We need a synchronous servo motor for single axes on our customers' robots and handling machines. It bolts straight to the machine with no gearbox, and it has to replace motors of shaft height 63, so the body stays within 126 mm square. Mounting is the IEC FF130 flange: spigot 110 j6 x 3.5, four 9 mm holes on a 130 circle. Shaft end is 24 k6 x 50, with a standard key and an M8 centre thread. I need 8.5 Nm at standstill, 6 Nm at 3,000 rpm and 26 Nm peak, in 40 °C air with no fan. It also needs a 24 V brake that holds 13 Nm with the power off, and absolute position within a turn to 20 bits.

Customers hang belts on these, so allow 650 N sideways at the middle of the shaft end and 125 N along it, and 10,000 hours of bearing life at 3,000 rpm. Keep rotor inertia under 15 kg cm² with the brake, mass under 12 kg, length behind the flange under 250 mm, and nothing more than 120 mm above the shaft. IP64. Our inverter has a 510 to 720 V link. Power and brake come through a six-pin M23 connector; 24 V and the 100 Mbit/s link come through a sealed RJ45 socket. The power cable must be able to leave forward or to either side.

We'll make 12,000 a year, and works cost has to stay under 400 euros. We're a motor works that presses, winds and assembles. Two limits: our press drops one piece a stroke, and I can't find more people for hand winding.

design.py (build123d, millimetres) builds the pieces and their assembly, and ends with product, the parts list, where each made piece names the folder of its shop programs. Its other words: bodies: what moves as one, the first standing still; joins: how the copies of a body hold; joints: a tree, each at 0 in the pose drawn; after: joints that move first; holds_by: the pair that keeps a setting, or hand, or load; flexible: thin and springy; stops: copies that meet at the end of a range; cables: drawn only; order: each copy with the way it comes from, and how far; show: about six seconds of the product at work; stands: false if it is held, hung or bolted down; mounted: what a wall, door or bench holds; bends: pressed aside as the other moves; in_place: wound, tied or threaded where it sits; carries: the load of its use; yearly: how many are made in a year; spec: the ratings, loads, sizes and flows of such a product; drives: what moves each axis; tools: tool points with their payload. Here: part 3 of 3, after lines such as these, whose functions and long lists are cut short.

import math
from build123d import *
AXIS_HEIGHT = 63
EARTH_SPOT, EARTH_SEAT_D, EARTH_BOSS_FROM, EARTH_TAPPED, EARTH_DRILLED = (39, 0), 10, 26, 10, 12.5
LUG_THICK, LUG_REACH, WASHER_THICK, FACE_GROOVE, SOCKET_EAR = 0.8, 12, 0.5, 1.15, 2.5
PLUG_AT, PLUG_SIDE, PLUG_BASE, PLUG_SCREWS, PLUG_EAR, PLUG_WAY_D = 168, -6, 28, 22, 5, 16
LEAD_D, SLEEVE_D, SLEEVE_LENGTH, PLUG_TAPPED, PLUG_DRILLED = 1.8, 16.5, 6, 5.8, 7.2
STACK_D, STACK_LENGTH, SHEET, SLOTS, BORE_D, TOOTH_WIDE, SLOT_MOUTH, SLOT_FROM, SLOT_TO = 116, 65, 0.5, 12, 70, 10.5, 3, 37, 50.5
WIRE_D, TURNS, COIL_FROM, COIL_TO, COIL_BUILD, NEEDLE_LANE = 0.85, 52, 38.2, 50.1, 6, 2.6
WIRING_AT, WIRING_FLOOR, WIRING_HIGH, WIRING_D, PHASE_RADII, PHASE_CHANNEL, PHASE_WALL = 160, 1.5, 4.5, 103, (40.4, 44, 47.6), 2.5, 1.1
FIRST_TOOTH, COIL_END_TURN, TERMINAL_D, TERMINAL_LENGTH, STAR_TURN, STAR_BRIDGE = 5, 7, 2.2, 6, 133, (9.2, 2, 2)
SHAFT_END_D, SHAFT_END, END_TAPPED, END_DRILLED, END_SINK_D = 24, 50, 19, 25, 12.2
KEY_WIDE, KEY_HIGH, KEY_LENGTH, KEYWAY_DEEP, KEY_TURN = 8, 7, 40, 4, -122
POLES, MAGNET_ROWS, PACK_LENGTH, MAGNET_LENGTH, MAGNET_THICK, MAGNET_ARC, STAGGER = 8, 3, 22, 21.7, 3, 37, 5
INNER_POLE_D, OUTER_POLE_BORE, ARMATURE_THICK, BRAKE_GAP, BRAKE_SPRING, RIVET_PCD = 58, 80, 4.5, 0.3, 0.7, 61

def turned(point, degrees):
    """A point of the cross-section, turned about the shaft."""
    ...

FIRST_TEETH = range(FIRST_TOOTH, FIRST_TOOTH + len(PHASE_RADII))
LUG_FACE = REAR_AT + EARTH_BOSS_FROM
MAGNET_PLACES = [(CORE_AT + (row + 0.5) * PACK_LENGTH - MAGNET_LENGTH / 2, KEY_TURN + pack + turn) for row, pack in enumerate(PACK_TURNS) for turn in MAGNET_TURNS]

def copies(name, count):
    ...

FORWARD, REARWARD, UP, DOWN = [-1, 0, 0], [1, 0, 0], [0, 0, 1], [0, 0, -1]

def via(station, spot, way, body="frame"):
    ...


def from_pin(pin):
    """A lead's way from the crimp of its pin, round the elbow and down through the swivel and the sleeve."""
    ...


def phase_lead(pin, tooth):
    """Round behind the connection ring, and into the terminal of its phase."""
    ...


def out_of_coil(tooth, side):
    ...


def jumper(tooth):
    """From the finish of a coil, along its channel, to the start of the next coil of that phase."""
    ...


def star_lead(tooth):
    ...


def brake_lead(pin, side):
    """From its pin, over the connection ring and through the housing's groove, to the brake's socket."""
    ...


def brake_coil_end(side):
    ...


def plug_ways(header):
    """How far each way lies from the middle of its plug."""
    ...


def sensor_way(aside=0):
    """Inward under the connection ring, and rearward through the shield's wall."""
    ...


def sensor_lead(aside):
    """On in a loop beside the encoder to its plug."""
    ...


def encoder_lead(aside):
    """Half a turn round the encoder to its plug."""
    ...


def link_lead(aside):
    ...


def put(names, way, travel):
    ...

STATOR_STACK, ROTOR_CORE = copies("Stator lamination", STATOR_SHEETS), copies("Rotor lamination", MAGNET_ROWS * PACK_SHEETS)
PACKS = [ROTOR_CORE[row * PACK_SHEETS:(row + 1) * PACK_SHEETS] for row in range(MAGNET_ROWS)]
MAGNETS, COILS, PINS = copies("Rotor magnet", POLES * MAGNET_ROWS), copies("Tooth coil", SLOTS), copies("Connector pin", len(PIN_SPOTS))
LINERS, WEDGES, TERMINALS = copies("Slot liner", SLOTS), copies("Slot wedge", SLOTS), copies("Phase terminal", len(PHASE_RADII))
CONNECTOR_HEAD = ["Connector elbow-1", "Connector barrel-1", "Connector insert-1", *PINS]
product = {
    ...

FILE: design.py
    "tools": [{"on": "Shaft-1", "at": [-SHAFT_END / 2, 0, AXIS_HEIGHT], "payload_kg": 66}],
    # Supplies, all from the inverter in its cabinet, which also holds the stop circuit (it brakes, drops the 24 V of the brake, then cuts the phases):
    #   U, V, W   from a link of 510 to 720 V; 5.6 A at stall, 18 A peak: three pins of 28 A, leads of 1 mm2 to the terminals in the connection ring, coils, jumpers, star bridge
    #   PE        the middle pin to the earth lug on its bare seat in the rear shield
    #   brake     24 V 0.8 A from the inverter's brake output: two pins, leads through the housing's groove to the brake's socket, its plug, the coil
    #   encoder   24 V 0.1 A and the 100 Mbit/s link at the signal socket, six cores to J1, whose seventh way stays empty; the board makes 5 V and 3.3 V, and feeds and reads the encoder at J2
    #   Pt1000    two leads in their sleeve through the rear wall to J3
    "cables": [
        *[{"d": LEAD_D, "finish": "black rubber", "through": phase_lead(pin, tooth)} for pin, tooth in zip((3, 2, 1), FIRST_TEETH)],
        *[{"d": WIRE_D, "finish": "#b5651d plastic", "through": way} for way in (
            *[out_of_coil(tooth, -1) for tooth in FIRST_TEETH],
            *[jumper(tooth) for tooth in range(FIRST_TOOTH, FIRST_TOOTH + SLOTS - len(PHASE_RADII))],
            *[star_lead(tooth - len(PHASE_RADII)) for tooth in FIRST_TEETH])],
        {"d": LEAD_D, "finish": "#7fb52a plastic", "through": from_pin(0) + [via(PLUG_AT + 2, (12, 38), [0, 1, -0.3]), via(LUG_FACE - 2, (EARTH_SPOT[0], LUG_REACH), DOWN)]},
        *[{"d": 1.3, "finish": finish, "through": way} for finish, pin, side in (("red plastic", 4, -1), ("blue plastic", 5, 1)) for way in (brake_lead(pin, side), brake_coil_end(side))],
        *[{"d": 0.9, "finish": "white plastic", "through": sensor_lead(aside)} for aside in plug_ways("J3")],
        {"d": 2.7, "finish": "white plastic", "through": sensor_way()},
        *[{"d": 0.9, "finish": "grey plastic", "through": encoder_lead(aside)} for aside in plug_ways("J2")],
        *[{"d": 0.9, "finish": "grey plastic", "through": link_lead(aside)} for aside in plug_ways("J1")[1:]],
    ],
    "order": [
        {"put": ["Stator housing-1"]},
        {"group": "stator", "steps": [
            {"put": STATOR_STACK[:1]}, *[put(sheet, REARWARD, 20) for sheet in STATOR_STACK[1:]],
            put(LINERS, REARWARD, 80), put("Coil former-1", FORWARD, 30), put("Coil former-2", REARWARD, 30),
            {"put": COILS, "in_place": "wound"}, put(WEDGES, REARWARD, 100),
            {"group": "sensor", "steps": [{"put": ["Sensor sleeve-1"]}, put("Temperature sensor-1", [0, 1, 0], 10)]}, put("@sensor", REARWARD, 20),
            put("Connection ring-1", REARWARD, 20), put([*TERMINALS, "Star bridge-1"], REARWARD, 20)]},
        put("@stator", REARWARD, 100),
        # the body's three joints get a bead of flange sealant inside their screws
        put("Dowel-2", FORWARD, 20), put("Dowel-3", REARWARD, 20), put("Intermediate ring-1", FORWARD, 40),
        # the socket's leads go straight through the housing's groove while both its ends lie open, and are tied to the phase leads
        put("Brake socket-1", FORWARD, 30), put("Brake socket screw-1", FORWARD, 30),

        {"group": "rear", "steps": [{"put": ["Rear shield-1"]}, put("Earth lug-1", FORWARD, 40), put("Earth washer-1", FORWARD, 40), put("Earth screw-1", FORWARD, 50), put("Wave spring-1", FORWARD, 40)]},
        # while the shield stands off, the leads go out through its connector hole and the sensor's plug through its rear wall
        put("@rear", REARWARD, 40), put(copies("Tie screw", 4), FORWARD, 120), put("Dowel-1", FORWARD, 20),
        *[{"group": f"pack {row + 1}", "steps": [{"put": pack[:1]}, *[put(sheet, REARWARD, 20) for sheet in pack[1:]]]} for row, pack in enumerate(PACKS)],
        {"group": "rotor", "steps": [
            {"put": ["Shaft-1"]}, put("Balancing disc-1", REARWARD, 115), put("Core key-1", [0, *turned((0, 1), KEY_TURN)], 25),
            *[put(f"@pack {row + 1}", REARWARD, 110) for row in range(MAGNET_ROWS)],
            *[put(name, [0, *turned((1, 0), turn)], 20) for name, (_, turn) in zip(MAGNETS, MAGNET_PLACES)],
            put("Balancing disc-2", REARWARD, 50), {"put": ["Rotor band-1"], "in_place": "wound"},
            # a sleeve presses the hub home by its free end face; the magnet body follows loose, and a feeler checks the gap once the bearing is on
            put("Brake shim-1", FORWARD, 130), put([f"Brake {part}-1" for part in ("hub", "spring", "armature")], FORWARD, 130),
            put([f"Brake {part}-1" for part in ("yoke", "magnet", "outer pole", "bobbin", "coil", "plug")], FORWARD, 130),
            put(["Front bearing inner ring-1", "Front bearing outer ring-1"], FORWARD, 85), put("Front circlip-1", FORWARD, 70),
            put(["Rear bearing inner ring-1", "Rear bearing outer ring-1"], REARWARD, 35), put("Rear circlip-1", REARWARD, 20),
            put("Front shield-1", FORWARD, 115), put(copies("Sealing ring", 4), FORWARD, 70), put(copies("Brake screw", 4), FORWARD, 90)]},
        put("@rotor", FORWARD, 150), put(copies("Short flange screw", 4), FORWARD, 120), put(copies("Long flange screw", 4), FORWARD, 210),
        # the connector comes as one unit: its pins are crimped on and latched in, and its head is swung aside for each pair of screws
        put("Lead sleeve-1", UP, 20), put("Connector O-ring-1", UP, 20), put("Connector base-1", UP, 30), put(copies("Connector screw", 4), UP, 30), put(CONNECTOR_HEAD, UP, 30),
        put("Coupling disc-1", REARWARD, 30), put(["Encoder case-1", "Encoder shaft-1"], REARWARD, 30), put(copies("Encoder screw", 3), REARWARD, 30),
        put("Cover O-ring-1", REARWARD, 30),
        {"group": "board", "steps": [{"put": ["Interface board-1"]}, put(["Link plug-1", "Encoder plug-1", "Sensor plug-1"], FORWARD, 15)]},
        {"group": "cover", "steps": [
            {"put": ["Encoder cover-1"]}, put("@board", FORWARD, 40), put(copies("Board screw", 3), FORWARD, 40),
            put("Socket O-ring-1", UP, 15), put("Signal socket-1", UP, 20), put(copies("Socket screw", 2), UP, 25)]},
        put("@cover", REARWARD, 40), put(copies("Cover screw", 4), REARWARD, 50),
        put(["Rating label-1", "Round label-1", "Heat label-1"], UP, 50), put("Key-1", [0, *turned((0, 1), KEY_TURN)], 20),
    ],
    "show": [
        {"move": {"connector": 45}, "seconds": 0.6}, {"move": {"connector": -120}, "seconds": 1.2}, {"move": {"brake": BRAKE_GAP}, "seconds": 0.2},
        {"move": {"shaft": 180}, "seconds": 0.8}, {"move": {"shaft": 1080}, "seconds": 1.8}, {"move": {"shaft": 720}, "seconds": 1},
        {"move": {"brake": 0}, "seconds": 0.2}, {"move": {"connector": 0}, "seconds": 0.6},
    ],
    "carries": [{"on": ["Shaft-1"], "newtons": 650}],
    "stands": False,
    "mounted": ["Front shield-1"],
    "spec": {
        "size": [276, 126, 167], "grams": 10500, "volts": 600, "watts": 1900, "ip": 64,
        "mates": [["Front shield-1", "PCD 130"], ["Shaft-1", "M8"]],
        "loads": [{"on": "Shaft-1", "newtons": 650, "way": DOWN, "at": [-SHAFT_END / 2, 0, AXIS_HEIGHT]}, {"on": "Shaft-1", "newtons": 125, "way": REARWARD, "at": [-SHAFT_END, 0, AXIS_HEIGHT]},
                  {"joint": "shaft", "newton_metres": 26}],
    },
}
